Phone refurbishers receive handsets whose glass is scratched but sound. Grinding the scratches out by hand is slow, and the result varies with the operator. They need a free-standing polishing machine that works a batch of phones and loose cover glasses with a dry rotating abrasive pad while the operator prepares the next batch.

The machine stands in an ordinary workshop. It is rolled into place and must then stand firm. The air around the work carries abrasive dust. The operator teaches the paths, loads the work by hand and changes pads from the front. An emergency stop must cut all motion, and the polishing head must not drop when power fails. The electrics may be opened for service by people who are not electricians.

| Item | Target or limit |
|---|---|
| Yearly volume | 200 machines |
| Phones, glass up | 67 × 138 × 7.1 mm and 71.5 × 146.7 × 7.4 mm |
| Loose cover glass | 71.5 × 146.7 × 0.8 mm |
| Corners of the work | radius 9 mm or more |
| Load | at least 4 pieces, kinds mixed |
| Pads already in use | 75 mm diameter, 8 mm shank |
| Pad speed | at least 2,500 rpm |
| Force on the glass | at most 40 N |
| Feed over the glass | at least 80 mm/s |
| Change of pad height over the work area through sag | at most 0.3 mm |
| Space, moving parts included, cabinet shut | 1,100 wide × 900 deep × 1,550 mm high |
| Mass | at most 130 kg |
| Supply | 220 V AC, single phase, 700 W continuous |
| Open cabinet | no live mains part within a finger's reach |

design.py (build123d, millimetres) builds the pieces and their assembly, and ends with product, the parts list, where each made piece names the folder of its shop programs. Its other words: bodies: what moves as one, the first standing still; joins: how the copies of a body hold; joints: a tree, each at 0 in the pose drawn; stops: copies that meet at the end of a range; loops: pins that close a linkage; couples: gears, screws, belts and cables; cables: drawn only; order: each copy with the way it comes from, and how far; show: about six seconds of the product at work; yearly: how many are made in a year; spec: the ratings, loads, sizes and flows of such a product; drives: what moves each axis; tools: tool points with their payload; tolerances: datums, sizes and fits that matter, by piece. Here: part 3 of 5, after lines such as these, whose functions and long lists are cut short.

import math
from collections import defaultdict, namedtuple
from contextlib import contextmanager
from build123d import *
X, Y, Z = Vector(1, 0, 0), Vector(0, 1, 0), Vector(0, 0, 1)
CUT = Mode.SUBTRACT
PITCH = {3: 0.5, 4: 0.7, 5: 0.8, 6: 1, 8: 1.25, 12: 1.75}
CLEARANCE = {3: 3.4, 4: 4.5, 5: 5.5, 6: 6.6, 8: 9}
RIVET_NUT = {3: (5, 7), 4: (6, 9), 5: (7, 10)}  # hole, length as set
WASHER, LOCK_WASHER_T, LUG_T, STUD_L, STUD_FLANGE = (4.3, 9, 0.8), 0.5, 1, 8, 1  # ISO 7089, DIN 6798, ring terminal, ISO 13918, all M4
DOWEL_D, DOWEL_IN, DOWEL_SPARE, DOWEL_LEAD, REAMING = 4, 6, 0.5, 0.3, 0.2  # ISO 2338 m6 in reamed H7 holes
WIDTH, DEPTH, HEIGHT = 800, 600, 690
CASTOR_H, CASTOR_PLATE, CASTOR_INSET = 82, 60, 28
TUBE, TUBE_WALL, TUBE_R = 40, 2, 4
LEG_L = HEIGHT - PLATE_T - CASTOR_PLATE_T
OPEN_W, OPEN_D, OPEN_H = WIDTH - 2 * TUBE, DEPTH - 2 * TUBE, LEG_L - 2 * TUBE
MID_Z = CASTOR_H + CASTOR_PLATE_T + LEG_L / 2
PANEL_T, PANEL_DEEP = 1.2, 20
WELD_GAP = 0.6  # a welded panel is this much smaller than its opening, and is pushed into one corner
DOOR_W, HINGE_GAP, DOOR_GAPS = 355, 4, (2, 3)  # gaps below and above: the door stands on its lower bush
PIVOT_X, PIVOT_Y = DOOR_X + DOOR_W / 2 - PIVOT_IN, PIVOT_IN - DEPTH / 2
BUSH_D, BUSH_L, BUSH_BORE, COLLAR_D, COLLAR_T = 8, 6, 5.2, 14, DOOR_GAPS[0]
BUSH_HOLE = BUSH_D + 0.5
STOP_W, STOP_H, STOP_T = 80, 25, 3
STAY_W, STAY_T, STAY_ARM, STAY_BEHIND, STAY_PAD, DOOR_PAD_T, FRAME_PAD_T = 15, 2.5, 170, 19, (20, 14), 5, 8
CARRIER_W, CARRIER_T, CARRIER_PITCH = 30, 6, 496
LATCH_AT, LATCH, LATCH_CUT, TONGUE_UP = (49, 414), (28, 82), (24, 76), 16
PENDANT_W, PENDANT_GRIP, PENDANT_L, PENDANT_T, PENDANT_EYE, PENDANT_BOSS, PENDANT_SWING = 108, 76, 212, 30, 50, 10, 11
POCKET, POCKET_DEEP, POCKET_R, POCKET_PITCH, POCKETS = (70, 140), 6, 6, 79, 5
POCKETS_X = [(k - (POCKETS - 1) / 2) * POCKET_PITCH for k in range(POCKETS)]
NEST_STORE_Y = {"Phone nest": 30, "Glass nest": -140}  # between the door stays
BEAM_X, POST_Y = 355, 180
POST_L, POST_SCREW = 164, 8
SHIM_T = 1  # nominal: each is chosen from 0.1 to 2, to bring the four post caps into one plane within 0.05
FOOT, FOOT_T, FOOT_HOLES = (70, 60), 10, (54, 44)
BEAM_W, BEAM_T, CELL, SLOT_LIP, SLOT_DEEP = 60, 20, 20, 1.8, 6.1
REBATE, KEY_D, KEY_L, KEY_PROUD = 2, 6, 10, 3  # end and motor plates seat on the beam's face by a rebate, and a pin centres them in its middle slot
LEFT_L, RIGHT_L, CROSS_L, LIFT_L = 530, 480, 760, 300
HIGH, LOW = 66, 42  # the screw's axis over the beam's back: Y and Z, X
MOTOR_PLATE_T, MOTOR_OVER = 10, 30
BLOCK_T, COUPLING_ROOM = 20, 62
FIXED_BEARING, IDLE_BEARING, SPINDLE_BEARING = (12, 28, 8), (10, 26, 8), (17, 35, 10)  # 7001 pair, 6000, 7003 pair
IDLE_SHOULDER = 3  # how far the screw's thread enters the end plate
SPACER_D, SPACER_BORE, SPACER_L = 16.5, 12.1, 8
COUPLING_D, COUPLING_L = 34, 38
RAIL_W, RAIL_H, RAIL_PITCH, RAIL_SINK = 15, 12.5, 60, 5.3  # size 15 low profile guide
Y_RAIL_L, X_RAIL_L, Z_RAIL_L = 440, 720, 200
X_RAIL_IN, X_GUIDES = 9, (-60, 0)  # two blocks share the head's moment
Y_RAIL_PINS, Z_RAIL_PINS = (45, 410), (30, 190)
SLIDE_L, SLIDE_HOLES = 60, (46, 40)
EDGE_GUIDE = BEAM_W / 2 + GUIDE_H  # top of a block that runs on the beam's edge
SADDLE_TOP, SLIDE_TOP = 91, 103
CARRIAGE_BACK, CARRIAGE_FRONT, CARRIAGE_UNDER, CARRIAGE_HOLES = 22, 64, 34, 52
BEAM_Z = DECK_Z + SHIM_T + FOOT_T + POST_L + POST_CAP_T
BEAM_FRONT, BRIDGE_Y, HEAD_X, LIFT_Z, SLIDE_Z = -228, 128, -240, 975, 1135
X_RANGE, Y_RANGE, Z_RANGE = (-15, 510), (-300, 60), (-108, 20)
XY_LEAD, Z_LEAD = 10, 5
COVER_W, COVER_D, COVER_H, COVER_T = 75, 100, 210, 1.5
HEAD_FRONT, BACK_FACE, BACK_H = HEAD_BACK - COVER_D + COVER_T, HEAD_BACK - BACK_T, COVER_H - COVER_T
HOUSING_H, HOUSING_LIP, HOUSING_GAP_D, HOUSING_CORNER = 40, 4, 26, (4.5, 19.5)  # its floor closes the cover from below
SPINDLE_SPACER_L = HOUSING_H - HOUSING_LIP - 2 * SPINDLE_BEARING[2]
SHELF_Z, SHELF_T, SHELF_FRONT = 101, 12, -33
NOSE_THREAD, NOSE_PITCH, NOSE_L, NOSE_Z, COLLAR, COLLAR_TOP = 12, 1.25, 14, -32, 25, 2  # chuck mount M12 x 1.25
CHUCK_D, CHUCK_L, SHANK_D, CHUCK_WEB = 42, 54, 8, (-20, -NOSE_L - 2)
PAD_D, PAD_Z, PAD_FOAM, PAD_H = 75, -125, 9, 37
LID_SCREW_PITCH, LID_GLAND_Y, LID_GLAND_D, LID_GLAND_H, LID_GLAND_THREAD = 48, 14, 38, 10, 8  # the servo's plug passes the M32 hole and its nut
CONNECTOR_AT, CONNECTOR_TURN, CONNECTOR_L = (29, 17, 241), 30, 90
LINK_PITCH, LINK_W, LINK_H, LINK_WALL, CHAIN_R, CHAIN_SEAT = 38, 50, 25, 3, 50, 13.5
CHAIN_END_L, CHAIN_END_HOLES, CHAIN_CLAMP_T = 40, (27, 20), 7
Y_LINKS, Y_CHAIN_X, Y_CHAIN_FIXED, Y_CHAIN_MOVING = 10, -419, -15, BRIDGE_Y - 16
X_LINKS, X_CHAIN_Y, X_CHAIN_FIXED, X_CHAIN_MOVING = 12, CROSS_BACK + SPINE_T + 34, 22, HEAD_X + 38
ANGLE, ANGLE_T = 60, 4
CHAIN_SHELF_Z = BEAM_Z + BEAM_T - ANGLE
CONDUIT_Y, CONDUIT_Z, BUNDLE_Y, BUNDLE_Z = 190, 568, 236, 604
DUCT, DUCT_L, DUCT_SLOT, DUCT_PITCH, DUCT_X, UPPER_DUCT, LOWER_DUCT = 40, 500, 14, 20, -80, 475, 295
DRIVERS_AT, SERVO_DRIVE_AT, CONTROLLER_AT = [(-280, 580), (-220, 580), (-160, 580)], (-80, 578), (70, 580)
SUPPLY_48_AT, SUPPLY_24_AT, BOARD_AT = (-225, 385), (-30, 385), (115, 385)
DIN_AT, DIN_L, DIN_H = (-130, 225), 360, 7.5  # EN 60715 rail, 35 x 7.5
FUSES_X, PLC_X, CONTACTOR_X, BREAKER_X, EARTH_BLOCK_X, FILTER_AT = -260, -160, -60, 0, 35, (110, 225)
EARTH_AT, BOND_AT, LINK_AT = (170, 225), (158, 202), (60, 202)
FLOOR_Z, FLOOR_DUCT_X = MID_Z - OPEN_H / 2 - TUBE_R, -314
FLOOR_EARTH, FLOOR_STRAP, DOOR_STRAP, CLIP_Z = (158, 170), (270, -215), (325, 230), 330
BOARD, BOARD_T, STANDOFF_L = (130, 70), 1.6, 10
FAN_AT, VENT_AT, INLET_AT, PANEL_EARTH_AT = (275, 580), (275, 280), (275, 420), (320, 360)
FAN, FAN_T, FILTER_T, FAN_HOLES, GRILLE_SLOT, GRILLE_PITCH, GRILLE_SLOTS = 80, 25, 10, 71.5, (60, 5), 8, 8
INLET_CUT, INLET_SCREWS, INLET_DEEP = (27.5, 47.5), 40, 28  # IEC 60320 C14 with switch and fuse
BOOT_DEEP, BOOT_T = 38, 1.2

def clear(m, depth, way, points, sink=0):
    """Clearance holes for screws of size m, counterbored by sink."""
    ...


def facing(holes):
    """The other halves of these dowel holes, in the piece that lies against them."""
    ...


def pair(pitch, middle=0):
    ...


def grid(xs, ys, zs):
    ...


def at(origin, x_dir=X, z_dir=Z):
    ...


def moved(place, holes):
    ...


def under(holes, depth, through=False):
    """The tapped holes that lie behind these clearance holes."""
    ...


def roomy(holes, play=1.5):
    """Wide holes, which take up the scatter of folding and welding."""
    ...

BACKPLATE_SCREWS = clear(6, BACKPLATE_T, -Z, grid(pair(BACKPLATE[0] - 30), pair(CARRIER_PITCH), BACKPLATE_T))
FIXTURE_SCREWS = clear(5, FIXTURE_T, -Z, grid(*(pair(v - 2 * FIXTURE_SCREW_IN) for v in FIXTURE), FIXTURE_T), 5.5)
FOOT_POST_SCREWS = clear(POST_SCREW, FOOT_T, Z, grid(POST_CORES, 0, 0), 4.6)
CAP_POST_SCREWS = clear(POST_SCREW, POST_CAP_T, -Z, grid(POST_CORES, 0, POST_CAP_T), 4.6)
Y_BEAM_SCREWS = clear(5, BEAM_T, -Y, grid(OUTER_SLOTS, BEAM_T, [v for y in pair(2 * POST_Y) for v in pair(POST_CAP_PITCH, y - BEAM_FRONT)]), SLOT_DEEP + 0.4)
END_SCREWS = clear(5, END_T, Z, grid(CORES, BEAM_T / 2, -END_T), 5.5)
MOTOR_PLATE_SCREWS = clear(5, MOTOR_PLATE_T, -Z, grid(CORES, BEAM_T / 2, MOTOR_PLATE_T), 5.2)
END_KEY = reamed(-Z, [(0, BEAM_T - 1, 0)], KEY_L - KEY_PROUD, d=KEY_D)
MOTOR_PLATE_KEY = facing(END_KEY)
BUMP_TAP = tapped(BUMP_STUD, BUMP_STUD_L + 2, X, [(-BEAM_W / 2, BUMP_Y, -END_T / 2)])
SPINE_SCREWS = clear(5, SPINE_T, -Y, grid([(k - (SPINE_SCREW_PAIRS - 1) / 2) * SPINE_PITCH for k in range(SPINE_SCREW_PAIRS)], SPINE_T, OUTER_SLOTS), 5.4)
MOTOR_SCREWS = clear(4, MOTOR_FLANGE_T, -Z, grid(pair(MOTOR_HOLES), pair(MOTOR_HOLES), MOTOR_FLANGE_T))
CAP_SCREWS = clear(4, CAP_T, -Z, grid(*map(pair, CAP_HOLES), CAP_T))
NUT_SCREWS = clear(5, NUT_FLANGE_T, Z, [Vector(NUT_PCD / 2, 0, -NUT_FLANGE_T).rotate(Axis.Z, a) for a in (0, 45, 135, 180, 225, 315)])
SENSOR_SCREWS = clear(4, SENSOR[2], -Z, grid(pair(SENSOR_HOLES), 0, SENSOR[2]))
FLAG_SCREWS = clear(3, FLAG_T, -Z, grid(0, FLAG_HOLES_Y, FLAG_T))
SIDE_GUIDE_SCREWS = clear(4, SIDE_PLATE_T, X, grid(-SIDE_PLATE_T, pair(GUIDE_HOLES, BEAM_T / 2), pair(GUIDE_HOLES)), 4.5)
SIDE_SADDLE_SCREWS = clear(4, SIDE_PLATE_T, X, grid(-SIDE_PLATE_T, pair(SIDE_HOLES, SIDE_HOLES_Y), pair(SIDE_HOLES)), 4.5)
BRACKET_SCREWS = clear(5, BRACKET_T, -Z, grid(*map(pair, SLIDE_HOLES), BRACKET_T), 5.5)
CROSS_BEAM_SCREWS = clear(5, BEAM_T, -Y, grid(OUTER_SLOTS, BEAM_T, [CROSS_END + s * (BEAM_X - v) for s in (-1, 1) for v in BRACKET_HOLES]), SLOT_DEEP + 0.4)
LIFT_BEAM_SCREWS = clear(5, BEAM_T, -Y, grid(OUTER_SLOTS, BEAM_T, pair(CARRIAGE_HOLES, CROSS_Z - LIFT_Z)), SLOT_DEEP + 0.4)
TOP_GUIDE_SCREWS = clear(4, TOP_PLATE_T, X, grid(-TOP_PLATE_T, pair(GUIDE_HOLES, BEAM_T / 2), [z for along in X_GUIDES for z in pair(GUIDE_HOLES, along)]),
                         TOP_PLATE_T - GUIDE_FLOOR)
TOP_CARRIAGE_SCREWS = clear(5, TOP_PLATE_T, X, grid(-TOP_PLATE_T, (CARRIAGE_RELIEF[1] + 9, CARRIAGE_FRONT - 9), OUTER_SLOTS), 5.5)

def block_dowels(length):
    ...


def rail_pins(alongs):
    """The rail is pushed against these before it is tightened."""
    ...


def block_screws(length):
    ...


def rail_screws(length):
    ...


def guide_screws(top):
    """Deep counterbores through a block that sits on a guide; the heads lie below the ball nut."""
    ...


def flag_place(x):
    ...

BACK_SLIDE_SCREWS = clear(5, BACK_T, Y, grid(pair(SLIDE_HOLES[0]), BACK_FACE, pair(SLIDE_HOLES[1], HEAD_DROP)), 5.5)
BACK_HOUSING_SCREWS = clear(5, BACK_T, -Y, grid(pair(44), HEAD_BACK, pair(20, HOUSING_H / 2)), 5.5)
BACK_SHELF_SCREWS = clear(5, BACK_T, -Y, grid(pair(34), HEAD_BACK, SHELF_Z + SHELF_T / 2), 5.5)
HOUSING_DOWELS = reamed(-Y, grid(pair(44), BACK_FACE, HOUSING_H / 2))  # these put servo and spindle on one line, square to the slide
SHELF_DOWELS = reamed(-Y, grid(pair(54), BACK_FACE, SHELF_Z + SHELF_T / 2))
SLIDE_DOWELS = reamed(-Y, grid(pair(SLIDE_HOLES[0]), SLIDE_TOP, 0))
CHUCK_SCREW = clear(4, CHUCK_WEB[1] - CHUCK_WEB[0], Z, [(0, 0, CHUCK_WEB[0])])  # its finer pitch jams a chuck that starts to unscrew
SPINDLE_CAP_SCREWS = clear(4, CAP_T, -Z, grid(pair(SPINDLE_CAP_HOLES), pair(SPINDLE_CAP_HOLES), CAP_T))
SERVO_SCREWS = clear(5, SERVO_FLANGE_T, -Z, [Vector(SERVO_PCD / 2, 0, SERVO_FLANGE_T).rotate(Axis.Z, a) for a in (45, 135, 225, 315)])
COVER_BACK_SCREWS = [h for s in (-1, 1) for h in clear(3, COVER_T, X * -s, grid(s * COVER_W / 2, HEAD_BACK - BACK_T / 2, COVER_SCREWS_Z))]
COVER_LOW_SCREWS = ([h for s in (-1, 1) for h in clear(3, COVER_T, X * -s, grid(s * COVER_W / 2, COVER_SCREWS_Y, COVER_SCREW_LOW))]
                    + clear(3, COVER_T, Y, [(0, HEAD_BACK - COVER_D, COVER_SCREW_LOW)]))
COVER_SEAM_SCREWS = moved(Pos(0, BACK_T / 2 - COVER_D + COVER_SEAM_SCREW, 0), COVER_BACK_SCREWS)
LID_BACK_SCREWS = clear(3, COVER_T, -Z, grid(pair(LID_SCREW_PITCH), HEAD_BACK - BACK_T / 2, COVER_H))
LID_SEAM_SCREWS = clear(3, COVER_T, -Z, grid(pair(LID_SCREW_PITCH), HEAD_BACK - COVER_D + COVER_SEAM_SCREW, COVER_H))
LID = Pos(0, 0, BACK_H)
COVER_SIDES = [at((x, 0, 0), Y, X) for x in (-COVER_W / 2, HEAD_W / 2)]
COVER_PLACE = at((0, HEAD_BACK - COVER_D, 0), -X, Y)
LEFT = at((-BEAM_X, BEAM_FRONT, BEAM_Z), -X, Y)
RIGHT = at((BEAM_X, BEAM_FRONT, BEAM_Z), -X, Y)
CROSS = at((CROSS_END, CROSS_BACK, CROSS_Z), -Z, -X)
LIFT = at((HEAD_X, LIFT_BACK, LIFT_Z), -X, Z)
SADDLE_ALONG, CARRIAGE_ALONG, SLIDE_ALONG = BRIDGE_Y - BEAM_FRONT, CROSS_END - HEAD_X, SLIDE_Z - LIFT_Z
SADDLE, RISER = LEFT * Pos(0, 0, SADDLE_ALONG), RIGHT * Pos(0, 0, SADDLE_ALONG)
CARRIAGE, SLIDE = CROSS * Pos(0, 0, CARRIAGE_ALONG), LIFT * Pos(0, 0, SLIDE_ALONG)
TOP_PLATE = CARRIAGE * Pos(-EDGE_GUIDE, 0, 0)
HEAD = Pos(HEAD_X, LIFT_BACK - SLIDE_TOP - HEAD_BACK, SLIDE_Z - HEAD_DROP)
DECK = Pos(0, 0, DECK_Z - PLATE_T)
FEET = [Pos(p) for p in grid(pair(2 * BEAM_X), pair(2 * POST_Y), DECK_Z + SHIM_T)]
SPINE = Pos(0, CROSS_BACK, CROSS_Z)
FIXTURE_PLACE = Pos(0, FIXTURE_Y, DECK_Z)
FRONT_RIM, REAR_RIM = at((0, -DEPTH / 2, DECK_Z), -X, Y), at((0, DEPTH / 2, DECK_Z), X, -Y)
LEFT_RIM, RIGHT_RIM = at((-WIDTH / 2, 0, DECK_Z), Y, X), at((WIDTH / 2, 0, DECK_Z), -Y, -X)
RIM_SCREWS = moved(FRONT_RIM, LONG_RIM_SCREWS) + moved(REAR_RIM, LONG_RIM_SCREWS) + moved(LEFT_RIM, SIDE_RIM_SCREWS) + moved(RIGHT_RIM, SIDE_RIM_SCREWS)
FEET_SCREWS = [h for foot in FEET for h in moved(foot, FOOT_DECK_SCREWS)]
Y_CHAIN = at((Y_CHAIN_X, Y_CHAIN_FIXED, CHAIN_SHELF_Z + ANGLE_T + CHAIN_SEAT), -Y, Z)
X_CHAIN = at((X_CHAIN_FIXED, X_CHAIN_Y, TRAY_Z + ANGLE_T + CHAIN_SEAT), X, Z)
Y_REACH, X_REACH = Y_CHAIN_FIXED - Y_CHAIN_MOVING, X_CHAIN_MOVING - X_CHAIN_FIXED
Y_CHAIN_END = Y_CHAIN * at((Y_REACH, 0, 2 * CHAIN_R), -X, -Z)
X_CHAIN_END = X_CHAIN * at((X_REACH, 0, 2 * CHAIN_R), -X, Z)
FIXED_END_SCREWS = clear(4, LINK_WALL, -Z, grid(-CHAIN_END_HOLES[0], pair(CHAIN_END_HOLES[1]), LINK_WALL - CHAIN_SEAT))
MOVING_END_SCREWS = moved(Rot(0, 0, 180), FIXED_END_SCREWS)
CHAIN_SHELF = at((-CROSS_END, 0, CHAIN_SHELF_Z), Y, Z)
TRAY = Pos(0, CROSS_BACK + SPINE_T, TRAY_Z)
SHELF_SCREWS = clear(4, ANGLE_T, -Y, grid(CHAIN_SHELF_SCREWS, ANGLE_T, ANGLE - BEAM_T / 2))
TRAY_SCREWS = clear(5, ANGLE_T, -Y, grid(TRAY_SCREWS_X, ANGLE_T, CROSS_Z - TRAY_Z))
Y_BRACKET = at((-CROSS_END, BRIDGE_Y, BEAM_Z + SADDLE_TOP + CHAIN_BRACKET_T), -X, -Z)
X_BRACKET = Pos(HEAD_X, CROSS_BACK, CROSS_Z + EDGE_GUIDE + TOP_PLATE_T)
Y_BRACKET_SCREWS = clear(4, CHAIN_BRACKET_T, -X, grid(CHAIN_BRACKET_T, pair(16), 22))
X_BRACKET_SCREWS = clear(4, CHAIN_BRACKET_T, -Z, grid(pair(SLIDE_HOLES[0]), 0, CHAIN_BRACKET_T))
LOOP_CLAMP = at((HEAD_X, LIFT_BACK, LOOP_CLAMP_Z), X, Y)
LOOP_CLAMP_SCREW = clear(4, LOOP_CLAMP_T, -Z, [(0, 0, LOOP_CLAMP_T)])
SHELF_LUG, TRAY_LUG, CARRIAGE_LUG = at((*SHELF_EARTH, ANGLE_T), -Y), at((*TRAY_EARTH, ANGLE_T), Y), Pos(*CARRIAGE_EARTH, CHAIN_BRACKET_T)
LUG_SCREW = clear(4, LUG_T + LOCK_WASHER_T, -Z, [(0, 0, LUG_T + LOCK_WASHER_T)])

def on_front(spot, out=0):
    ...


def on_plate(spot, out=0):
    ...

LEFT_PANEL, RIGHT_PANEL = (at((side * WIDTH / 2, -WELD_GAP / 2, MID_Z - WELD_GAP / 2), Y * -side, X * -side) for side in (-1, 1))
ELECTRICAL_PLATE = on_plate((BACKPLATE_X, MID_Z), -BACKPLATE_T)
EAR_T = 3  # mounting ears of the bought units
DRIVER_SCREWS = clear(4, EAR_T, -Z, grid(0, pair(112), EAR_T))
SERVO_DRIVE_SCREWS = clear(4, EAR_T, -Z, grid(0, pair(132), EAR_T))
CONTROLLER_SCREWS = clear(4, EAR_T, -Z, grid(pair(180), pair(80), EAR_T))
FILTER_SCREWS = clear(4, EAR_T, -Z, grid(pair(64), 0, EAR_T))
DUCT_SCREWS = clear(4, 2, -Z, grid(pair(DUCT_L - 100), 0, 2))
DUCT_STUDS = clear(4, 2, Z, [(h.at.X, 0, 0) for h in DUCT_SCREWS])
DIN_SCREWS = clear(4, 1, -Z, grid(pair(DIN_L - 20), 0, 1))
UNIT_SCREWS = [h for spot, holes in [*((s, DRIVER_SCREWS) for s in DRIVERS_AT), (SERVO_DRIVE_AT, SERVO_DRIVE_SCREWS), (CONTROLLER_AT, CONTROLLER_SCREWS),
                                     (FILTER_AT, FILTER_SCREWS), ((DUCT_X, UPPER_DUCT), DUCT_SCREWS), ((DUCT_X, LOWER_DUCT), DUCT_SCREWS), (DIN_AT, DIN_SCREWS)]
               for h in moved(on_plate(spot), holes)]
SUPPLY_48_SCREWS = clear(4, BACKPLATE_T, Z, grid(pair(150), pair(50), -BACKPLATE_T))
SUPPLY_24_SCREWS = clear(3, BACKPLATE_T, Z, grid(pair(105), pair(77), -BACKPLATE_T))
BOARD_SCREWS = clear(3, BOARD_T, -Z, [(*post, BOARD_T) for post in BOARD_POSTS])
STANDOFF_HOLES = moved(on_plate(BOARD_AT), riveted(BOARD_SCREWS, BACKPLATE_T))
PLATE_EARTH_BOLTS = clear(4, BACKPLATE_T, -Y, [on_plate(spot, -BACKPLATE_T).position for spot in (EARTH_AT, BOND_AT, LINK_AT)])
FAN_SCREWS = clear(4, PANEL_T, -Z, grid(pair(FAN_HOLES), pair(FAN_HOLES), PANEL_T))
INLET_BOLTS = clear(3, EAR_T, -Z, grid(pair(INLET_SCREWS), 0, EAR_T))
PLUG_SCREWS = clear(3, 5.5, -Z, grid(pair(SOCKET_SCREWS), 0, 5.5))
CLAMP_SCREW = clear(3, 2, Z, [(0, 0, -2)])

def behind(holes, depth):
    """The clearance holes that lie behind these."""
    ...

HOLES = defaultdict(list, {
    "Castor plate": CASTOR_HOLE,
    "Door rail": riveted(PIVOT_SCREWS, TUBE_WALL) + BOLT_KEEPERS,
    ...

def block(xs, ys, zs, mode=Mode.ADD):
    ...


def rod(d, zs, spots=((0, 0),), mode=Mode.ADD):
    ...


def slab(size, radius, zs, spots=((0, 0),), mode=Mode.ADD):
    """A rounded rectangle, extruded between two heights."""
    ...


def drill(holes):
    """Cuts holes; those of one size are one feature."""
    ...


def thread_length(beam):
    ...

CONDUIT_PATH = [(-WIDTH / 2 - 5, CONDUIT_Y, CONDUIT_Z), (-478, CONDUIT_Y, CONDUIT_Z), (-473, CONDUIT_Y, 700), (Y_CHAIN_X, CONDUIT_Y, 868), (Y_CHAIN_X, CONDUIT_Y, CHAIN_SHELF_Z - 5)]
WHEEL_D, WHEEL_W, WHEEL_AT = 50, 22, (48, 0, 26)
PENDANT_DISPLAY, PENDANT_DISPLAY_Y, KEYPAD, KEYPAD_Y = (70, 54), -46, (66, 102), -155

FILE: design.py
PENDANT_PORT = at((0, -PENDANT_L, PENDANT_T / 2), X, -Y)
PENDANT_TAPS = under(moved(PENDANT_PORT, PLUG_SCREWS), 5.5, True)


def make_pendant():
    """The origin is the middle of the top edge, on the back."""
    flank = [(PENDANT_GRIP / 2, -PENDANT_L), (PENDANT_GRIP / 2, -112), (PENDANT_W / 2 - 3, -88), (PENDANT_W / 2 + 1, -2)]
    with BuildPart() as case:
        with BuildSketch() as outline:
            Polygon(*flank, (0, 4), *[(-x, y) for x, y in reversed(flank)], align=None)
            fillet(outline.vertices().group_by(Axis.Y)[-1], 250)
            fillet(outline.vertices().filter_by_position(Axis.Y, -120, -80), 50)
            fillet(outline.vertices().filter_by(lambda v: abs(v.X) > PENDANT_W / 2 or v.Y < 1 - PENDANT_L), 10)
        extrude(amount=PENDANT_T)
        fillet(case.edges().group_by(Axis.Z)[-1] + case.edges().group_by(Axis.Z)[0], 4)
        block(pair(PENDANT_DISPLAY[0]), pair(PENDANT_DISPLAY[1], PENDANT_DISPLAY_Y), (PENDANT_T - 2, PENDANT_T), CUT)
        slab(KEYPAD, 5, (PENDANT_T - 1, PENDANT_T), [(0, KEYPAD_Y)], CUT)
        block(pair(13), (-5, 5), pair(5, PENDANT_T / 2), CUT)  # USB port
        slab((24, 22), 3, (0.5 - PENDANT_BOSS, 0), [(0, -PENDANT_EYE)])  # hanger, with a T-slot open below
        eye = (BUSH_D - BUSH_HOLE) / 2 - PENDANT_EYE
        for width, zs in ((BUSH_HOLE, (-PENDANT_BOSS, 0)), (COLLAR_D + 1.5, (3.6 - PENDANT_BOSS, 0))):
            rod(width, zs, [(0, eye)], CUT)
            block(pair(width), (eye - 12, eye), zs, CUT)
        drill(PENDANT_TAPS)
    return case.part


def make_keypad_frame():
    with BuildPart() as frame:
        slab(KEYPAD, 5, (0, 1.2))
    return frame.part


def make_keypad():
    with BuildPart() as keys:
        slab([v - 6 for v in KEYPAD], 3, (0, 0.3))
        with GridLocations(14.5, 13.3, 4, 7):
            block(pair(12), pair(10.5), (0.3, 1.3))
    return keys.part


# ---------------------------------------------------------------- bought: electrics
TERMINAL_UP = 18  # height of the wire entries over the electrical plate


def terminal_row(poles, y, pitch=5, base=0):
    """A plug-in terminal block whose wire entries face along y."""
    side = math.copysign(1, y)
    block(pair(poles * pitch), (y - side * 10, y), pair(12, TERMINAL_UP - base))
    with Locations((0, y - side * 5, TERMINAL_UP + 6 - base)):
        with GridLocations(pitch, 0, poles, 1):
            Box(3, 3, 4, mode=CUT)


def make_stepper_driver():
    with BuildPart() as driver:
        block(pair(34), pair(122), (0, EAR_T))
        block(pair(34), pair(82), (0, 76))
        with Locations((15, 0, 42)):
            for k in range(-4, 5):  # heat sink
                block(pair(12), pair(100), pair(4, 7 * k), CUT)
        terminal_row(6, -50)
        drill(DRIVER_SCREWS)
    return driver.part


def make_servo_drive():
    with BuildPart() as drive:
        block(pair(55), pair(142), (0, EAR_T))
        slab((55, 104), 2, (0, 130))
        block(pair(36), (30, 48), (129, 130), CUT)  # display
        for k in range(8):
            block((20, 28), pair(130), pair(5, 40 + 11 * k), CUT)
        terminal_row(10, -60)
        drill(SERVO_DRIVE_SCREWS)
    return drive.part


def make_motion_controller():
    with BuildPart() as controller:
        block(pair(192), pair(100), (0, EAR_T))
        slab((168, 104), 3, (0, 36))
        terminal_row(32, -60)
        drill(CONTROLLER_SCREWS)
    return controller.part


def make_supply(size, screws):
    with BuildPart() as supply:
        block(*map(pair, size), (0, 30))
        with Locations((0, 0, 30)):
            with GridLocations(10, 0, size[0] // 14, 1):
                Box(4, size[1] - 40, 2, mode=CUT)
        for side in (-1, 1):
            terminal_row(7, side * (size[1] / 2 + 5), 9.5)
        drill(under(screws, 5.5, True))
    return supply.part


def make_din_rail():
    flank = [(13.5, 0), (13.5, DIN_H - 1), (17.5, DIN_H - 1), (17.5, DIN_H), (12.5, DIN_H), (12.5, 1)]
    with BuildPart() as rail:
        with BuildSketch(Plane.YZ):
            Polygon(*flank, *[(-y, z) for y, z in reversed(flank)], align=None)
        extrude(amount=DIN_L / 2, both=True)
        drill(DIN_SCREWS)
    return rail.part


def make_rail_unit(width, deep, levers):
    """A unit that snaps on the rail; z = 0 is the rail's top."""
    with BuildPart() as unit:
        block(pair(width), pair(80), (-4, deep - 20))
        block(pair(width), pair(45), (0, deep))
        block(pair(width), pair(35.1), (-1.1, 0), CUT)
        block(pair(width), pair(34), (-4, 0), CUT)
        with GridLocations(width / levers, 0, levers, 1):
            block(pair(0.6 * width / levers), pair(12), (deep, deep + 4))
            rod(5, (deep - 24, deep - 20), grid(0, pair(64), 0), CUT)
    return unit.part


def make_mains_filter():
    with BuildPart() as can:
        slab((74, 20), 4, (0, EAR_T))
        slab((52, 64), 4, (0, 30))
        for side in (-1, 1):
            terminal_row(6, side * 40)
        drill(FILTER_SCREWS)
    return can.part


def make_earth_lug():
    with BuildPart() as lug:
        rod(10, (0, 1))
        block(pair(6), (0, 18), (0, 1))
        block(pair(6), (9, 18), (0, 6))
        rod(CLEARANCE[4], (0, 1), mode=CUT)
    return lug.part


def make_cable_clip():
    with BuildPart() as clip:
        block(pair(44), pair(16), (0, 9))
        block(pair(38), pair(16), (2, 7.2), CUT)
    return clip.part


def make_wiring_duct():
    with BuildPart() as duct:
        block(pair(DUCT_L), pair(DUCT), (0, DUCT))
        block(pair(DUCT_L), pair(DUCT - 3), (2, DUCT), CUT)
        with GridLocations(DUCT_PITCH, 0, DUCT_L // DUCT_PITCH, 1):
            block(pair(DUCT_SLOT), pair(DUCT), (8, DUCT), CUT)
        drill(roomy(DUCT_SCREWS, 1.7))
    return duct.part


def make_fan():
    with BuildPart() as fan:
        slab((FAN, FAN), 4, (-FAN_T, 0))
        rod(FAN - 4, (-FAN_T, 0), mode=CUT)
        rod(32, (2 - FAN_T, 0))
        with PolarLocations(0, 4):
            block((0, FAN / 2 - 1), pair(3), (-3, 0))
        with PolarLocations(25, 7):
            with Locations((0, 0, -14)):
                Box(22, 18, 1, rotation=(45, 0, 0))
        drill(behind(FAN_SCREWS, FAN_T))
    return fan.part


def make_air_filter():
    with BuildPart() as frame:
        slab((FAN + 4, FAN + 4), 4, (-FILTER_T, 0))
        with GridLocations(22, 22, 3, 3):
            block(pair(19), pair(19), (-FILTER_T, 0), CUT)
        drill(behind(FAN_SCREWS, FILTER_T))
    return frame.part


def make_mains_inlet():
    with BuildPart() as inlet:
        slab((31, 51.5), 2, (0, EAR_T))
        slab((50, 12), 5, (0, EAR_T))
        block(*(pair(v - 0.4) for v in INLET_CUT), (-INLET_DEEP, 0))
        slab((24, 16), 3, (-14, EAR_T), [(0, -13.5)], CUT)
        with Locations((-7, -15), (0, -11), (7, -15)):
            block(pair(2), pair(4), (-14, -1))
        slab((20, 13), 1, (0, 7), [(0, 14)])  # rocker
        drill(INLET_BOLTS)
    return inlet.part


def make_inlet_boot():
    inside = [v - 0.4 for v in INLET_CUT]
    with BuildPart() as boot:
        slab([v + 2 * BOOT_T for v in inside], BOOT_T, (-BOOT_DEEP, -PANEL_T))
        block(*map(pair, inside), (BOOT_T - BOOT_DEEP, 0), CUT)
        slab((21, 7), 2, (-BOOT_DEEP, 0), mode=CUT)
    return boot.part


# ---------------------------------------------------------------- assembly, in the order it is done
PLACES, BODIES, JOINS, JOINTS, LOOPS, COUPLES, DRIVES = defaultdict(list), defaultdict(list), [], [], [], [], []
ORDER, SCREWS, DOWELS = [], {}, {}
benches = [ORDER]


def way_of(place, way=Z):
    return (place * Pos(way)).position - place.position


def point_of(place, *point):
    return (place * Pos(*point)).position


def new_copy(piece, body, place):
    PLACES[piece].append(place)
    BODIES[body].append(f"{piece}-{len(PLACES[piece])}")
    return BODIES[body][-1]


def step(names, way, travel, **how):
    benches[-1].append({"put": names, **(how or {"from": [round(v, 6) for v in way], "travel": travel})})
    return names


def fit(piece, body, place, way=Z, travel=60, **how):
    return step([new_copy(piece, body, place)], way, travel, **how)[0]


def fit_all(parts, way, travel=60, **how):
    return step([new_copy(*part) for part in parts], way, travel, **how)


@contextmanager
def aside(name, way, travel):
    """A group that is built on the bench and then brought in."""
    benches.append([])
    yield
    steps = benches.pop()
    benches[-1].append({"group": name, "steps": steps})
    step(["@" + name], way, travel)


def screw(body, place, holes, length, head="Cap", washer=False, **how):
    if washer:
        fit_all([("Washer", body, Plane(h.at, z_dir=-h.way).location) for h in moved(place, holes)], -way_of(place, holes[0].way), 10)
        holes = [h._replace(at=h.at - h.way * WASHER[2]) for h in holes]
    alike = defaultdict(list)
    for h in moved(place, holes):
        piece = f"{head} screw M{h.size}x{length}"
        SCREWS[piece] = {"bought": f"{'ISO4762' if head == 'Cap' else 'ISO7380'} M{h.size}x{length}", "finish": "stainless steel"}
        alike[tuple(round(v, 6) for v in -h.way)].append((piece, body, Plane(h.at + h.way * h.sink, z_dir=-h.way).location))
    return [name for way, parts in alike.items() for name in fit_all(parts, way, length + holes[0].sink + 2, **how)]


def bolt_on(piece, body, place, holes, length, head="Cap", way=None, travel=40, washer=False):
    name = fit(piece, body, place, way or -way_of(place, holes[0].way), travel)
    screw(body, place, holes, length, head, washer)
    return name


def join(kind, name, *others):
    JOINS.extend([name, other, kind] for other in others)

def dowels(body, host, place, holes, length=2 * DOWEL_IN, proud=DOWEL_IN):
    """Presses a pin into each of these holes, until it stands so far proud of the mouth."""
    piece = f"Dowel {holes[0].size}x{length}"
    DOWELS[piece] = {"bought": f"ISO2338 {holes[0].size}x{length}"}
    pins = [(piece, body, Plane(h.at - h.way * proud, z_dir=h.way).location) for h in moved(place, holes)]
    join("press", host, *fit_all(pins, -way_of(place, holes[0].way), length + 2))


def nuts(body, place, holes, behind_them):
    fit_all([(f"Nut M{h.size}", body, Plane(h.at + h.way * (h.depth + behind_them), z_dir=h.way).location) for h in moved(place, holes)], way_of(place, holes[0].way), 7)


def rivet_nuts(body, piece):
    """Sets the rivet nuts in every copy of a piece."""
    for k, place in enumerate(PLACES[piece], 1):
        alike = defaultdict(list)
        for h in moved(place, HOLES[piece]):
            if h.kind == "rivet":
                nut, length = f"Rivet nut M{h.size} for {h.depth:g}", RIVET_NUT[h.size][1]
                SCREWS[nut] = {"bought": f"blind rivet nut M{h.size}, knurled, reduced head", "material": "steel", "finish": "zinc steel", "grams": round(0.06 * h.size ** 2, 1), "set": True,
                               "threads": [{"male": False, "d": h.size, "pitch": PITCH[h.size], "from": [0, 0, 0], "to": [0, 0, -length]}]}
                alike[tuple(round(v, 6) for v in -h.way)].append((nut, body, Plane(h.at, z_dir=-h.way).location))
        for way, parts in alike.items():
            join("crimp", f"{piece}-{k}", *fit_all(parts, way, 15))


def weld_studs(body, sheet, places):
    for stud in fit_all([("Weld stud", body, place) for place in places], way_of(places[0]), 15):
        join("weld", stud, sheet)


def earth_lugs(body, *places, flange=0):
    """Each lies on a spot that is masked from the powder coat."""
    for piece, up in (("Earth lug", 0), ("Toothed washer", LUG_T), ("Nut M4", LUG_T + LOCK_WASHER_T)):
        fit_all([(piece, body, place * Pos(0, 0, flange + up)) for place in places], way_of(places[0]), 20)


def bond(body, place):
    """An earth lug, screwed to a spot that is kept bare."""
    fit("Earth lug", body, place, Z, 10)
    fit("Toothed washer", body, place * Pos(0, 0, LUG_T), Z, 10)
    screw(body, place, LUG_SCREW, 6, "Button")


def on_rails(x, behind_door=0):
    """A place on the lower and on the upper door rail, with y to the rear and z into the doorway."""
    return [at((x, PIVOT_Y + behind_door, MID_Z - up * OPEN_H / 2), X * up, Z * up) for up in (1, -1)]


def joint(name, kind, on, place, axis=Z, **more):
    JOINTS.append({"name": name, "type": kind, "on": on, "moves": name, "at": place.position, "axis": way_of(place, axis), **more})


# Cabinet: MIG-welded frame, stitch-welded panels, powder-coated as one
HERE = Location()
TUBE_X, TUBE_Y, RAIL_Z = (WIDTH - TUBE) / 2, (DEPTH - TUBE) / 2, pair(LEG_L - TUBE, MID_Z)
CORNERS = [(1, 1), (-1, 1), (-1, -1), (1, -1)]
deck = fit("Deck", "frame", DECK)
legs = fit_all([("Leg", "frame", at((sx * TUBE_X, sy * TUBE_Y, MID_Z), Z, X)) for sx, sy in CORNERS], -Z)
join("weld", deck, *legs)
door_rails = fit_all([("Door rail", "frame", Location((0, -TUBE_Y, z), (0, turn, 0))) for z, turn in zip(RAIL_Z, (0, 180))], -Y)
rear_rails = fit_all([("Rear rail", "frame", Pos(0, TUBE_Y, z)) for z in RAIL_Z], Y)
left_rails = fit_all([("Side rail", "frame", at((-TUBE_X, 0, z), Y)) for z in RAIL_Z], -X)
right_rails = fit_all([("Side rail", "frame", at((TUBE_X, 0, z), Y)) for z in RAIL_Z], X)
for k, rails in enumerate((rear_rails, left_rails, door_rails, right_rails)):
    join("weld", deck, rails[1])
    for rail in rails:
        join("weld", rail, legs[k], legs[(k + 1) % 4])
for k, (sx, sy) in enumerate(CORNERS):
    join("weld", fit("Castor plate", "frame", Location((sx * (WIDTH - CASTOR_PLATE) / 2, sy * (DEPTH - CASTOR_PLATE) / 2, CASTOR_H), 90 * k), -Z), legs[k])
for z in pair(CARRIER_PITCH, MID_Z):
    join("weld", fit("Plate carrier", "frame", at((0, (OPEN_D + CARRIER_T) / 2, z), X, -Y), Y), *legs[:2])
floor_panel = fit("Floor panel", "frame", at((-WELD_GAP / 2, -WELD_GAP / 2, FLOOR_Z), X, -Z), Z, 100)
join("weld", floor_panel, door_rails[0], left_rails[0])  # panels are stitched all round; only the edges that touch are listed
FLOOR_DUCT = at((FLOOR_DUCT_X, 0, FLOOR_Z), Y)
FLOOR_LUGS = [Pos(*FLOOR_EARTH, FLOOR_Z), *(at((x, FLOOR_STRAP[1], FLOOR_Z), -X) for x in pair(2 * FLOOR_STRAP[0]))]
weld_studs("frame", floor_panel, FLOOR_LUGS + [FLOOR_DUCT * Pos(h.at) for h in DUCT_STUDS])
for side in (-1, 1):
    join("weld", fit("Frame pad", "frame", on_rails(side * (PIVOT_X - STAY_ARM), STAY_BEHIND)[0], Z, 20), door_rails[0])
STOPS = [at((0, PANEL_DEEP + STOP_T - DEPTH / 2, MID_Z - side * OPEN_H / 2), X * side, -Y) for side in (1, -1)]
door_stops = fit_all([("Door stop", "frame", place) for place in STOPS], -Y)
for door_stop, rail in zip(door_stops, door_rails):
    join("weld", door_stop, rail)
join("weld", fit("Left panel", "frame", LEFT_PANEL, -X), left_rails[0], legs[2])
join("weld", fit("Right panel", "frame", RIGHT_PANEL, X), right_rails[0], legs[3])
for (sx, sy), swivel in zip(CORNERS, (225, 315, 35, 110)):
    castor = Location((sx * (WIDTH / 2 - CASTOR_INSET), sy * (DEPTH / 2 - CASTOR_INSET), 0), swivel)
    fit_all([("Castor body", "frame", castor), ("Castor wheel", "frame", castor * at(WHEEL_AT, X, Y)), ("Castor foot", "frame", castor),
             ("Castor thumb wheel", "frame", castor)], -Z, 30)
rivet_nuts("frame", "Door rail")
rivet_nuts("frame", "Rear rail")

# Electrics
WALL_FITTING = at((-WIDTH / 2, CONDUIT_Y, CONDUIT_Z), Y, -X)
fittings = [fit("Conduit fitting", "frame", WALL_FITTING, -X)]
fit("Conduit nut", "frame", WALL_FITTING * at((0, 0, -PANEL_T), X, -Z), X, 20)
fit("Cable gland", "frame", at((-WIDTH / 2, BUNDLE_Y, BUNDLE_Z), Y, -X), -X)
fit("Gland nut", "frame", at((PANEL_T - WIDTH / 2, BUNDLE_Y, BUNDLE_Z), Z, X), X, 20)
earth_lugs("frame", *FLOOR_LUGS, flange=STUD_FLANGE)
with aside("electrics", -Y, 700):
    fit("Electrical plate", "frame", ELECTRICAL_PLATE)
    rivet_nuts("frame", "Electrical plate")
    screw("frame", HERE, PLATE_EARTH_BOLTS, 8, "Button")
    earth_lugs("frame", on_plate(EARTH_AT), on_plate(BOND_AT) * Rot(0, 0, 180), on_plate(LINK_AT))
    bolt_on("Motor supply", "frame", on_plate(SUPPLY_48_AT), SUPPLY_48_SCREWS, 6, "Button", -Y)
    bolt_on("Logic supply", "frame", on_plate(SUPPLY_24_AT), SUPPLY_24_SCREWS, 6, "Button", -Y)
    din_rail = fit("DIN rail", "frame", on_plate(DIN_AT), -Y)
    fit_all([(piece, "frame", on_plate(spot)) for piece, spot in [
        *(("Stepper driver", s) for s in DRIVERS_AT), ("Servo drive", SERVO_DRIVE_AT), ("Motion controller", CONTROLLER_AT), ("Mains filter", FILTER_AT),
        ("Wiring duct", (DUCT_X, UPPER_DUCT)), ("Wiring duct", (DUCT_X, LOWER_DUCT))]], -Y)
    screw("frame", HERE, UNIT_SCREWS, 10, "Button")
    for piece, x in (("Fuse holder", FUSES_X), ("Logic controller", PLC_X), ("Contactor", CONTACTOR_X), ("Breaker", BREAKER_X), ("Earth block", EARTH_BLOCK_X)):
        join("snap", fit(piece, "frame", on_plate((x, DIN_AT[1]), DIN_H), -Y), din_rail)
    fit_all([("Standoff", "frame", at(h.at, X, -Y)) for h in STANDOFF_HOLES], -Y)
    bolt_on("Interface board", "frame", on_plate(BOARD_AT, STANDOFF_L), BOARD_SCREWS, 6, "Button")
screw("frame", ELECTRICAL_PLATE, BACKPLATE_SCREWS, 8)
fit("Wiring duct", "frame", FLOOR_DUCT, Z, 8)
nuts("frame", FLOOR_DUCT, DUCT_STUDS, 0)
# One nest for each pocket comes with the machine, stowed on the cabinet's floor
for piece, xs in (("Phone nest", POCKETS_X[1:-1]), ("Glass nest", pair(POCKET_PITCH))):
    for x in xs:
        join("rests", fit(piece, "frame", Pos(x, NEST_STORE_Y[piece], FLOOR_Z), Z, 40), floor_panel)

# Rim (TIG-welded at its corners), fixture and posts
with aside("rim", Z, 40):
    long_rims = fit_all([("Front rim", "frame", FRONT_RIM), ("Rear rim", "frame", REAR_RIM)], Z)
    for side_wall in (fit("Left rim", "frame", LEFT_RIM, -X), fit("Right rim", "frame", RIGHT_RIM, X)):
        join("weld", side_wall, *long_rims)
screw("frame", HERE, RIM_SCREWS, 6, "Button")
bolt_on("Fixture", "frame", FIXTURE_PLACE, FIXTURE_SCREWS, 20)
POST_CAPS = [foot * Pos(0, 0, FOOT_T + POST_L) for foot in FEET]
fit_all([("Foot shim", "frame", foot * Pos(0, 0, -SHIM_T)) for foot in FEET], Z, 100)
for k, foot in enumerate(FEET):
    with aside(f"post {k + 1}", Z, 100):
        fit("Post", "frame", foot * Pos(0, 0, FOOT_T))
        bolt_on("Post foot", "frame", foot, FOOT_POST_SCREWS, 20, "Button")
screw("frame", HERE, FEET_SCREWS, 12)
for cap in POST_CAPS:
    bolt_on("Post cap", "frame", cap, CAP_POST_SCREWS, 20, "Button")


# Linear units. Every screw of gantry, spindle and door pivots is set with medium threadlocker.
def on_face(unit, along):
    return unit * at((0, BEAM_T, along), Z, Y)


def on_edge(unit, along, side):
    return unit * at((side * BEAM_W / 2, BEAM_T / 2, along), Z, X * side)


def slot_nuts(body, unit, length, holes):
    """Slides a nut into the beam for each of these screws."""
    fit_all([(f"Slot nut M{h.size}", body, at(h.at + h.way * h.depth, way_of(unit), -h.way)) for h in holes], -way_of(unit), length + 10)


def bearing(size, fixed, turning, place, way):
    return fit_all([(f"Bearing {size} outer ring", fixed, place), (f"Bearing {size} inner ring", turning, place)], way, 55)


def driven_beam(piece, block, body, unit, length, slotted, pins=()):
    """A beam with its slot nuts, its dowels and its bearing block."""
    beam = fit(piece, body, unit)
    slot_nuts(body, unit, length, slotted)
    dowels(body, beam, unit, block_dowels(length), BEAM_T + DOWEL_IN, 0)
    if pins:
        dowels(body, beam, unit, rail_pins(pins), BEAM_T + 2, 0)
    bolt_on(block, body, unit * Pos(0, 0, length - COUPLING_ROOM - BLOCK_T), block_screws(COUPLING_ROOM + BLOCK_T), 25, way=way_of(unit, Y))


def screw_drive(axis, base, slide, unit, length, height, along, lead):
    """Ball screw, bearings, coupling and motor of one axis."""
    rotor, out, motor_end = f"{axis} screw", way_of(unit), unit * Pos(0, 0, length)
    line = unit * Pos(0, height, 0)
    shoulder = thread_length(length) - IDLE_SHOULDER
    nut_place, motor_place = line * Pos(0, 0, along - SLIDE_L / 2), line * Pos(0, 0, length + MOTOR_PLATE_T)
    spindle, nut = fit_all([(f"{axis} ball screw", rotor, line * Pos(0, 0, shoulder)), (f"{axis} ball nut", slide, nut_place)], -out, length)
    for k in range(2):
        bearing(7001, base, rotor, line * Pos(0, 0, shoulder + k * FIXED_BEARING[2]), out)
    bolt_on("Bearing cap", base, line * Pos(0, 0, length - COUPLING_ROOM), CAP_SCREWS, 12)
    fit("Screw spacer", rotor, line * Pos(0, 0, length - COUPLING_ROOM), out)
    fit("Screw lock nut", rotor, line * Pos(0, 0, length - COUPLING_ROOM + SPACER_L), out)
    screw(slide, nut_place, NUT_SCREWS, 20)
    with aside(f"{axis} idle end", -out, 40):
        plate = fit("End plate" if axis == "Y" else f"{axis} end plate", base, unit)
        dowels(base, plate, unit, END_KEY, KEY_L, KEY_PROUD)
        if axis != "X":
            join("press", plate, fit("Screw buffer", base, line, out, 10))
    screw(base, unit, END_SCREWS, 20)
    bearing(6000, base, rotor, line * Pos(0, 0, -IDLE_SHOULDER - IDLE_BEARING[2]), -out)
    join("snap", fit("Circlip", rotor, line * Pos(0, 0, -IDLE_SHOULDER - IDLE_BEARING[2] - 1), -out, 10), spindle)
    with aside(f"{axis} motor end", out, 40):
        dowels(base, fit("X motor plate" if axis == "X" else "Motor plate", base, motor_end), motor_end, MOTOR_PLATE_KEY, KEY_L, KEY_PROUD)
    screw(base, motor_end, MOTOR_PLATE_SCREWS, 16)
    coupling = fit("Axis coupling", rotor, line * Pos(0, 0, length - COUPLING_L - 1), out)
    parts = ["Z motor flange", "Z motor stator", "Z motor brake"] if axis == "Z" else ["Axis motor"]
    shaft, motor, *_ = fit_all([("Z motor shaft" if axis == "Z" else "Axis motor shaft", rotor, motor_place), *((p, base, motor_place) for p in parts)], out)
    screw(base, motor_place, MOTOR_SCREWS, 12)
    join("clamp", coupling, spindle, shaft)
    joint(rotor, "hinge", base, line * Pos(0, 0, shoulder + FIXED_BEARING[2]))
    COUPLES.append({"follows": rotor, "drive": axis, "ratio": -360 / lead * sum(out), "between": [spindle, nut], "unit": True})
    newtons = 2 * math.pi * 0.9 / (lead / 1000)  # for each N m of the motor: 0.65 at speed, 1.9 holding
    DRIVES.append({"joint": axis, "by": [motor, shaft], "rated": round(0.65 * newtons, -1), "peak": round(1.9 * newtons, -1), "speed": 10 * lead, "brake": axis == "Z"})


# Y: two rails on the driven beam, one on the idle beam
Y_RAIL_AT = LEFT_L - COUPLING_ROOM - BLOCK_T - 1 - Y_RAIL_L / 2
Y_RAILS = [on_face(LEFT, Y_RAIL_AT), on_edge(LEFT, Y_RAIL_AT, -1), on_face(RIGHT, RIGHT_L / 2)]
Y_SENSOR = on_edge(LEFT, SADDLE_ALONG + Y_RANGE[1], 1)
joint("Y", "slide", "frame", on_face(LEFT, SADDLE_ALONG) * Pos(0, 0, RAIL_H), X, moves="bridge", range=Y_RANGE)
with aside("driven Y beam", Z, 60):
    driven_beam("Left beam", "Bearing block", "frame", LEFT, LEFT_L, [h for rail in Y_RAILS[:2] for h in moved(rail, rail_screws(Y_RAIL_L))]
                + moved(CHAIN_SHELF, SHELF_SCREWS) + moved(Y_SENSOR, SENSOR_SCREWS), Y_RAIL_PINS)
    for rail in Y_RAILS[:2]:
        bolt_on("Y rail", "frame", rail, rail_screws(Y_RAIL_L), 12)
    bolt_on("Home sensor", "frame", Y_SENSOR, SENSOR_SCREWS, 16)
with aside("idle Y beam", Z, 60):
    fit("Right beam", "frame", RIGHT)
    slot_nuts("frame", RIGHT, RIGHT_L, moved(Y_RAILS[2], rail_screws(Y_RAIL_L)))
    bolt_on("Y rail", "frame", Y_RAILS[2], rail_screws(Y_RAIL_L), 12)
for unit in (LEFT, RIGHT):  # from above; the right beam's screws are eased and reset once the bridge has run to both ends
    screw("frame", unit, Y_BEAM_SCREWS, 20)
fit_all([("Y guide block", "bridge", on_face(LEFT, SADDLE_ALONG)), ("Y guide block", "bridge", on_edge(LEFT, SADDLE_ALONG, -1))], -Y, LEFT_L)
bolt_on("Saddle", "bridge", SADDLE, guide_screws(SADDLE_TOP), 12)
bolt_on("Side plate", "bridge", SADDLE * Pos(-EDGE_GUIDE, 0, 0), SIDE_SADDLE_SCREWS, 12)
screw("bridge", SADDLE * Pos(-EDGE_GUIDE, 0, 0), SIDE_GUIDE_SCREWS, 8)
screw_drive("Y", "frame", "bridge", LEFT, LEFT_L, HIGH, SADDLE_ALONG, XY_LEAD)
bolt_on("Sensor flag", "bridge", SADDLE * flag_place(BEAM_W / 2), FLAG_SCREWS, 6, "Button")
fit("Y guide block", "bridge", on_face(RIGHT, SADDLE_ALONG), Y, 160)
bolt_on("Riser", "bridge", RISER, guide_screws(SADDLE_TOP), 12)
for end in (RIGHT, RIGHT * at((0, 0, RIGHT_L), -X, -Z)):
    bolt_on("Idle end plate", "frame", end, END_SCREWS, 20)
for x in pair(2 * BEAM_X):
    bolt_on("Beam bracket", "bridge", Pos(x, BRIDGE_Y, BEAM_Z + SADDLE_TOP), BRACKET_SCREWS, 16)

# X: the beam stands on edge, with its rail on top and the spine on its back
X_RAIL = on_edge(CROSS, X_RAIL_IN + X_RAIL_L / 2, -1)
X_SENSOR = on_edge(CROSS, CARRIAGE_ALONG - X_RANGE[0], 1)
joint("X", "slide", "bridge", on_edge(CROSS, CARRIAGE_ALONG, -1) * Pos(0, 0, RAIL_H), -X, moves="carriage", range=X_RANGE)
with aside("X beam", Z, 80):
    driven_beam("X beam", "X bearing block", "bridge", CROSS, CROSS_L, moved(X_RAIL, rail_screws(X_RAIL_L)) + moved(X_SENSOR, SENSOR_SCREWS) + moved(SPINE, SPINE_SCREWS))
    bolt_on("X spine", "bridge", SPINE, SPINE_SCREWS, 25)
    bolt_on("X rail", "bridge", X_RAIL, rail_screws(X_RAIL_L), 12)
    bolt_on("Home sensor", "bridge", X_SENSOR, SENSOR_SCREWS, 16)
screw("bridge", CROSS, CROSS_BEAM_SCREWS, 22)
for along in X_GUIDES:
    fit("X guide block", "carriage", on_edge(CROSS, CARRIAGE_ALONG + along, -1), -X, 140 - along)
bolt_on("Top plate", "carriage", TOP_PLATE, TOP_GUIDE_SCREWS, 12)

# Z: a short copy of the driven Y unit
Z_RAIL = on_face(LIFT, Z_RAIL_L / 2 + 10)
Z_SENSOR = on_edge(LIFT, SLIDE_ALONG + Z_RANGE[1], -1)
joint("Z", "slide", "carriage", on_face(LIFT, SLIDE_ALONG) * Pos(0, 0, RAIL_H), X, moves="head", range=Z_RANGE)
with aside("Z unit", -Y, 60):
    driven_beam("Z beam", "Bearing block", "carriage", LIFT, LIFT_L,
                moved(Z_RAIL, rail_screws(Z_RAIL_L)) + moved(Z_SENSOR, SENSOR_SCREWS) + moved(LOOP_CLAMP, LOOP_CLAMP_SCREW), Z_RAIL_PINS)
    bolt_on("Loop clamp", "carriage", LOOP_CLAMP, LOOP_CLAMP_SCREW, 8, "Button")
    bolt_on("Z rail", "carriage", Z_RAIL, rail_screws(Z_RAIL_L), 12)
    bolt_on("Home sensor", "carriage", Z_SENSOR, SENSOR_SCREWS, 16)
    fit("Carriage", "carriage", CARRIAGE, Y)
    screw("carriage", LIFT, LIFT_BEAM_SCREWS, 25)
    bolt_on("Sensor flag", "carriage", CARRIAGE * flag_place(CARRIAGE_UNDER), FLAG_SCREWS, 6, "Button")
    fit("Z guide block", "head", on_face(LIFT, SLIDE_ALONG), -Z, 190)
    dowels("head", bolt_on("Slide", "head", SLIDE, guide_screws(SLIDE_TOP), 12), SLIDE, SLIDE_DOWELS)
    screw_drive("Z", "carriage", "head", LIFT, LIFT_L, HIGH, SLIDE_ALONG, Z_LEAD)
    fit_all([(piece, "carriage", LIFT * at(BUMP_TAP[0].at, Y, -X)) for piece in ("Bump stud", "Bump stop")], X, 15)
    bolt_on("Sensor flag", "head", SLIDE * flag_place(-BEAM_W / 2), FLAG_SCREWS, 6, "Button")
screw("carriage", TOP_PLATE, TOP_CARRIAGE_SCREWS, 16)
screw_drive("X", "bridge", "carriage", CROSS, CROSS_L, LOW, CARRIAGE_ALONG, XY_LEAD)

# Spindle head
joint("spindle", "hinge", "head", HEAD * Pos(0, 0, HOUSING_H / 2), -Z)  # clockwise from above, so that the pad's drag tightens the chuck
with aside("spindle", -Y, 60):
    dowels("head", fit("Spindle housing", "head", HEAD), HEAD, HOUSING_DOWELS)
    # The two spacers are ground together to one length and stay a pair, so that cap and nut give the back-to-back pair its ground-in preload.
    bearing(7003, "head", "spindle", HEAD * Pos(0, 0, HOUSING_LIP), Z)
    between = HEAD * Pos(0, 0, HOUSING_LIP + SPINDLE_BEARING[2])
    fit_all([("Outer spacer", "head", between), ("Inner spacer", "spindle", between)], Z)
    bearing(7003, "head", "spindle", between * Pos(0, 0, SPINDLE_SPACER_L), Z)
    bolt_on("Spindle cap", "head", HEAD * Pos(0, 0, HOUSING_H), SPINDLE_CAP_SCREWS, 12)
    spindle_shaft = fit("Spindle shaft", "spindle", HEAD, -Z, 90)
    fit("Spindle lock nut", "spindle", HEAD * Pos(0, 0, HOUSING_H))
    join("press", spindle_shaft, fit("V-ring", "spindle", HEAD, -Z, 50))
    spindle_coupling = fit("Spindle coupling", "spindle", HEAD * Pos(0, 0, SHELF_Z - COUPLING_L - 1))
    dowels("head", bolt_on("Back plate", "head", HEAD, BACK_HOUSING_SCREWS, 16), HEAD, facing(SHELF_DOWELS))
    bolt_on("Motor shelf", "head", HEAD, BACK_SHELF_SCREWS, 16, way=-Y)
screw("head", HEAD, BACK_SLIDE_SCREWS, 16)
SERVO_PLACE = HEAD * Pos(0, 0, SHELF_Z + SHELF_T)
servo = fit_all([("Spindle motor", "head", SERVO_PLACE), ("Spindle motor shaft", "spindle", SERVO_PLACE)], Z, 130)
screw("head", SERVO_PLACE, SERVO_SCREWS, 16)
join("clamp", spindle_coupling, spindle_shaft, servo[1])
DRIVES.append({"joint": "spindle", "by": servo, "rated": 0.64, "peak": 1.9, "speed": 3000 * 6})
with aside("cover", -Y, 110):
    fit("Spindle cover", "head", HEAD * COVER_PLACE)
    rivet_nuts("head", "Spindle cover")
for cover_side, outward in zip(COVER_SIDES, (-X, X)):
    fit("Cover side", "head", HEAD * cover_side, outward, 20)
with aside("lid", Z, 40):
    fit("Cover lid", "head", HEAD * LID)
    fit("Split gland", "head", HEAD * Pos(0, LID_GLAND_Y, COVER_H), Z, 15)
    fit("Conduit nut", "head", HEAD * at((0, LID_GLAND_Y, BACK_H), X, -Z), -Z, 15)
screw("head", HEAD, COVER_BACK_SCREWS + COVER_LOW_SCREWS + LID_BACK_SCREWS, 6, "Button")
screw("head", HEAD, COVER_SEAM_SCREWS + LID_SEAM_SCREWS, 8, "Button")
CONNECTOR = HEAD * Location(CONNECTOR_AT, CONNECTOR_TURN) * at((0, 0, 0), Z, X)
fit("Servo connector", "connector", CONNECTOR, Z, 30)
joint("connector", "hinge", "head", CONNECTOR * Pos(0, 0, CONNECTOR_L / 2), slack=True)  # it dangles freely in the servo's cables
chuck = fit("Chuck", "spindle", HEAD * Pos(0, 0, NOSE_Z), -Z, 20)
screw("spindle", HEAD * Pos(0, 0, NOSE_Z), CHUCK_SCREW, 16, path=[Z * -CHUCK_L])
join("clamp", chuck, fit_all([(piece, "spindle", HEAD * Pos(0, 0, PAD_Z)) for piece in ("Pad shank", "Pad back", "Pad foam")], -Z, 35)[0])


# Cable chains
def chain_pins(links, reach):
    """The pivots (x, z) of a chain whose moving end stands reach beyond its fixed end: a lower run, a half turn and an upper run."""
    def laid(run):
        def track(s):
            turn = min(max(s - run, 0) / CHAIN_R, math.pi)
            return min(s, run) + CHAIN_R * math.sin(turn) - max(s - run - math.pi * CHAIN_R, 0), CHAIN_R * (1 - math.cos(turn))
        pins, s = [(0, 0)], 0
        for _ in range(links):
            for _ in range(8):
                s += LINK_PITCH - math.dist(track(s), pins[-1])
            pins.append(track(s))
        return pins
    run = (links * LINK_PITCH - math.pi * CHAIN_R + reach) / 2
    for _ in range(6):
        run += (reach - laid(run)[-1][0]) / 2
    return laid(run)


def chain_slopes(links, reach):
    pins = chain_pins(links, reach)
    return [abs(math.degrees(math.atan2(b[1] - a[1], b[0] - a[0]))) for a, b in zip(pins, pins[1:])]


def chain_bends(links, reach):
    slopes = chain_slopes(links, reach)
    return [b - a for a, b in zip([0] + slopes, slopes)]


def lay_chain(axis, base, slide, place, links, reach):
    """Snaps the links together; each is a body, hinged on the one before."""
    laid, pins = [], chain_pins(links, reach)
    for k, ((x, z), slope, bend) in enumerate(zip(pins, chain_slopes(links, reach), chain_bends(links, reach))):
        body, link = f"{axis} chain {k + 1}", place * Location((x, 0, z), (0, -slope, 0))
        fit("Chain link", body, link, in_place="opened")  # its cheeks spring over the pins of the link before
        joint(body, "hinge", laid[-1][0] if laid else base, link, -Y, range=[round(-bend - 1, 1), round(46 - bend, 1)], limp=True)
        laid.append((body, link))
    LOOPS.append({"between": [laid[-1][0], slide], "at": point_of(place, reach, 0, 2 * CHAIN_R), "axis": way_of(place, Y)})
    return laid


def chain_end(body, place, way, turn=0):
    """The fixed (-1) or the moving (1) end, with its clamp."""
    clamp = place * Location((way * (CHAIN_END_L - CHAIN_CLAMP_T / 2), 0, 0), (turn, 0, 0))
    fit_all([("Chain moving end" if way > 0 else "Chain fixed end", body, place), ("Chain clamp", body, clamp)], way_of(place), 40)
    screw(body, place, MOVING_END_SCREWS if way > 0 else FIXED_END_SCREWS, 8, "Button", washer=True)


bolt_on("Y chain bracket", "bridge", Y_BRACKET, Y_BRACKET_SCREWS, 10, "Button")
chain_end("bridge", Y_CHAIN_END, 1)
bolt_on("Chain shelf", "frame", CHAIN_SHELF, SHELF_SCREWS, 10, "Button", washer=True)
chain_end("frame", Y_CHAIN, -1)
bond("frame", CHAIN_SHELF * SHELF_LUG)
bolt_on("Chain tray", "bridge", TRAY, TRAY_SCREWS, 12, "Button")
chain_end("bridge", X_CHAIN, -1)
bond("bridge", TRAY * TRAY_LUG)
bolt_on("X chain bracket", "carriage", X_BRACKET, X_BRACKET_SCREWS, 10, "Button")

chain_end("carriage", X_CHAIN_END, 1, 180)
bond("carriage", X_BRACKET * CARRIAGE_LUG)
y_links = lay_chain("Y", "frame", "bridge", Y_CHAIN, Y_LINKS, Y_REACH)
x_links = lay_chain("X", "bridge", "carriage", X_CHAIN, X_LINKS, X_REACH)
SHELF_FITTING = at((Y_CHAIN_X, CONDUIT_Y, CHAIN_SHELF_Z), Y, -Z)
fittings.append(fit("Conduit fitting", "frame", SHELF_FITTING, -Z, 20))
fit("Conduit nut", "frame", SHELF_FITTING * at((0, 0, -ANGLE_T), X, -Z), Z, 15)
fit("Cable gland", "frame", at((Y_CHAIN_X, BUNDLE_Y, CHAIN_SHELF_Z), Y, -Z), -Z, 20)
fit("Gland nut", "frame", at((Y_CHAIN_X, BUNDLE_Y, CHAIN_SHELF_Z + ANGLE_T), Y, Z), Z, 15)
conduit = fit("Conduit", "frame", Pos(CONDUIT_PATH[0]), in_place="threaded")  # bent by hand and pushed into both fittings
for fitting in fittings:
    join("clamp", fitting, conduit)  # the fitting's clip locks into a corrugation


# Doors
def panel_unit(body, place, parts, clamps):
    names = fit_all(parts, -Y)
    for clamp in clamps:
        bolt_on("Panel clamp", body, place * clamp, CLAMP_SCREW, 8, "Button", travel=15)
    return names


def collar_up(place):
    return place * at((0, 0, BUSH_L), X, -Z)


def door_lug(side):
    return at((side * DOOR_STRAP[0], PANEL_T - DEPTH / 2, DOOR_STRAP[1]), X, Y)


def through_back(place, lift=50):
    """The way in through the open back, beside the electrical plate."""
    lifted = way_of(place) * lift
    return [lifted, Y * 100, Vector(INLET_AT[0], -100, MID_Z) - place.position - lifted, Y * DEPTH]


def door_fittings(body, door, side):
    """Pad and earth stud, which are welded on before the powder coat; then earth lug, pivot bushes and the stay."""
    x, name = side * (PIVOT_X - STAY_ARM), f"{body} stay"
    pad = on_rails(x)[0] * Pos(0, 0, DOOR_GAPS[0] + PANEL_T)
    pin = pad * Pos(0, 0, DOOR_PAD_T)
    lying = pin * at((0, 0, 0), Y)
    join("weld", door, fit("Door pad", body, pad, Y, 30))
    weld_studs(body, door, [door_lug(side)])
    earth_lugs(body, door_lug(side), flange=STUD_FLANGE)
    for pivot in on_rails(side * PIVOT_X):  # stiff grease keeps them in the flanges while the door goes in
        fit("Pivot bush", "frame", pivot, -way_of(pivot), 10)
    stay = fit("Door stay", name, lying, Z, 10)
    fit("Pivot bush", body, collar_up(pin), Z, 10)
    screw(body, pin, BUSH_SCREW, 12, "Button")
    joint(name, "hinge", body, lying * Pos(0, 0, STAY_T / 2))
    LOOPS.append({"between": [name, "frame"], "type": "slot", "at": point_of(lying, STAY_BEHIND, 0, STAY_T / 2), "axis": Z, "along": Y})
    stays.append((body, stay, on_rails(x, STAY_BEHIND)[0] * Pos(0, 0, FRAME_PAD_T)))


TONGUE = on_front(LATCH_AT) * Pos(0, TONGUE_UP, 0)
BUSH_SCREW = clear(5, BUSH_L, -Z, [(0, 0, BUSH_L)])
CONTROLS = [("Selector", "Selector knob", "power selector", "hinge", [-90, 0]), ("Stop button", "Stop mushroom", "stop button", "slide", [-4, 0]),
            ("Push button", "Button cap", "reset button", "slide", [-3, 0]), ("Push button", "Button cap", "start button", "slide", [-3, 0])]
BOLTS, stays, DOOR_STOPS = ("lower bolt", "upper bolt"), [], []
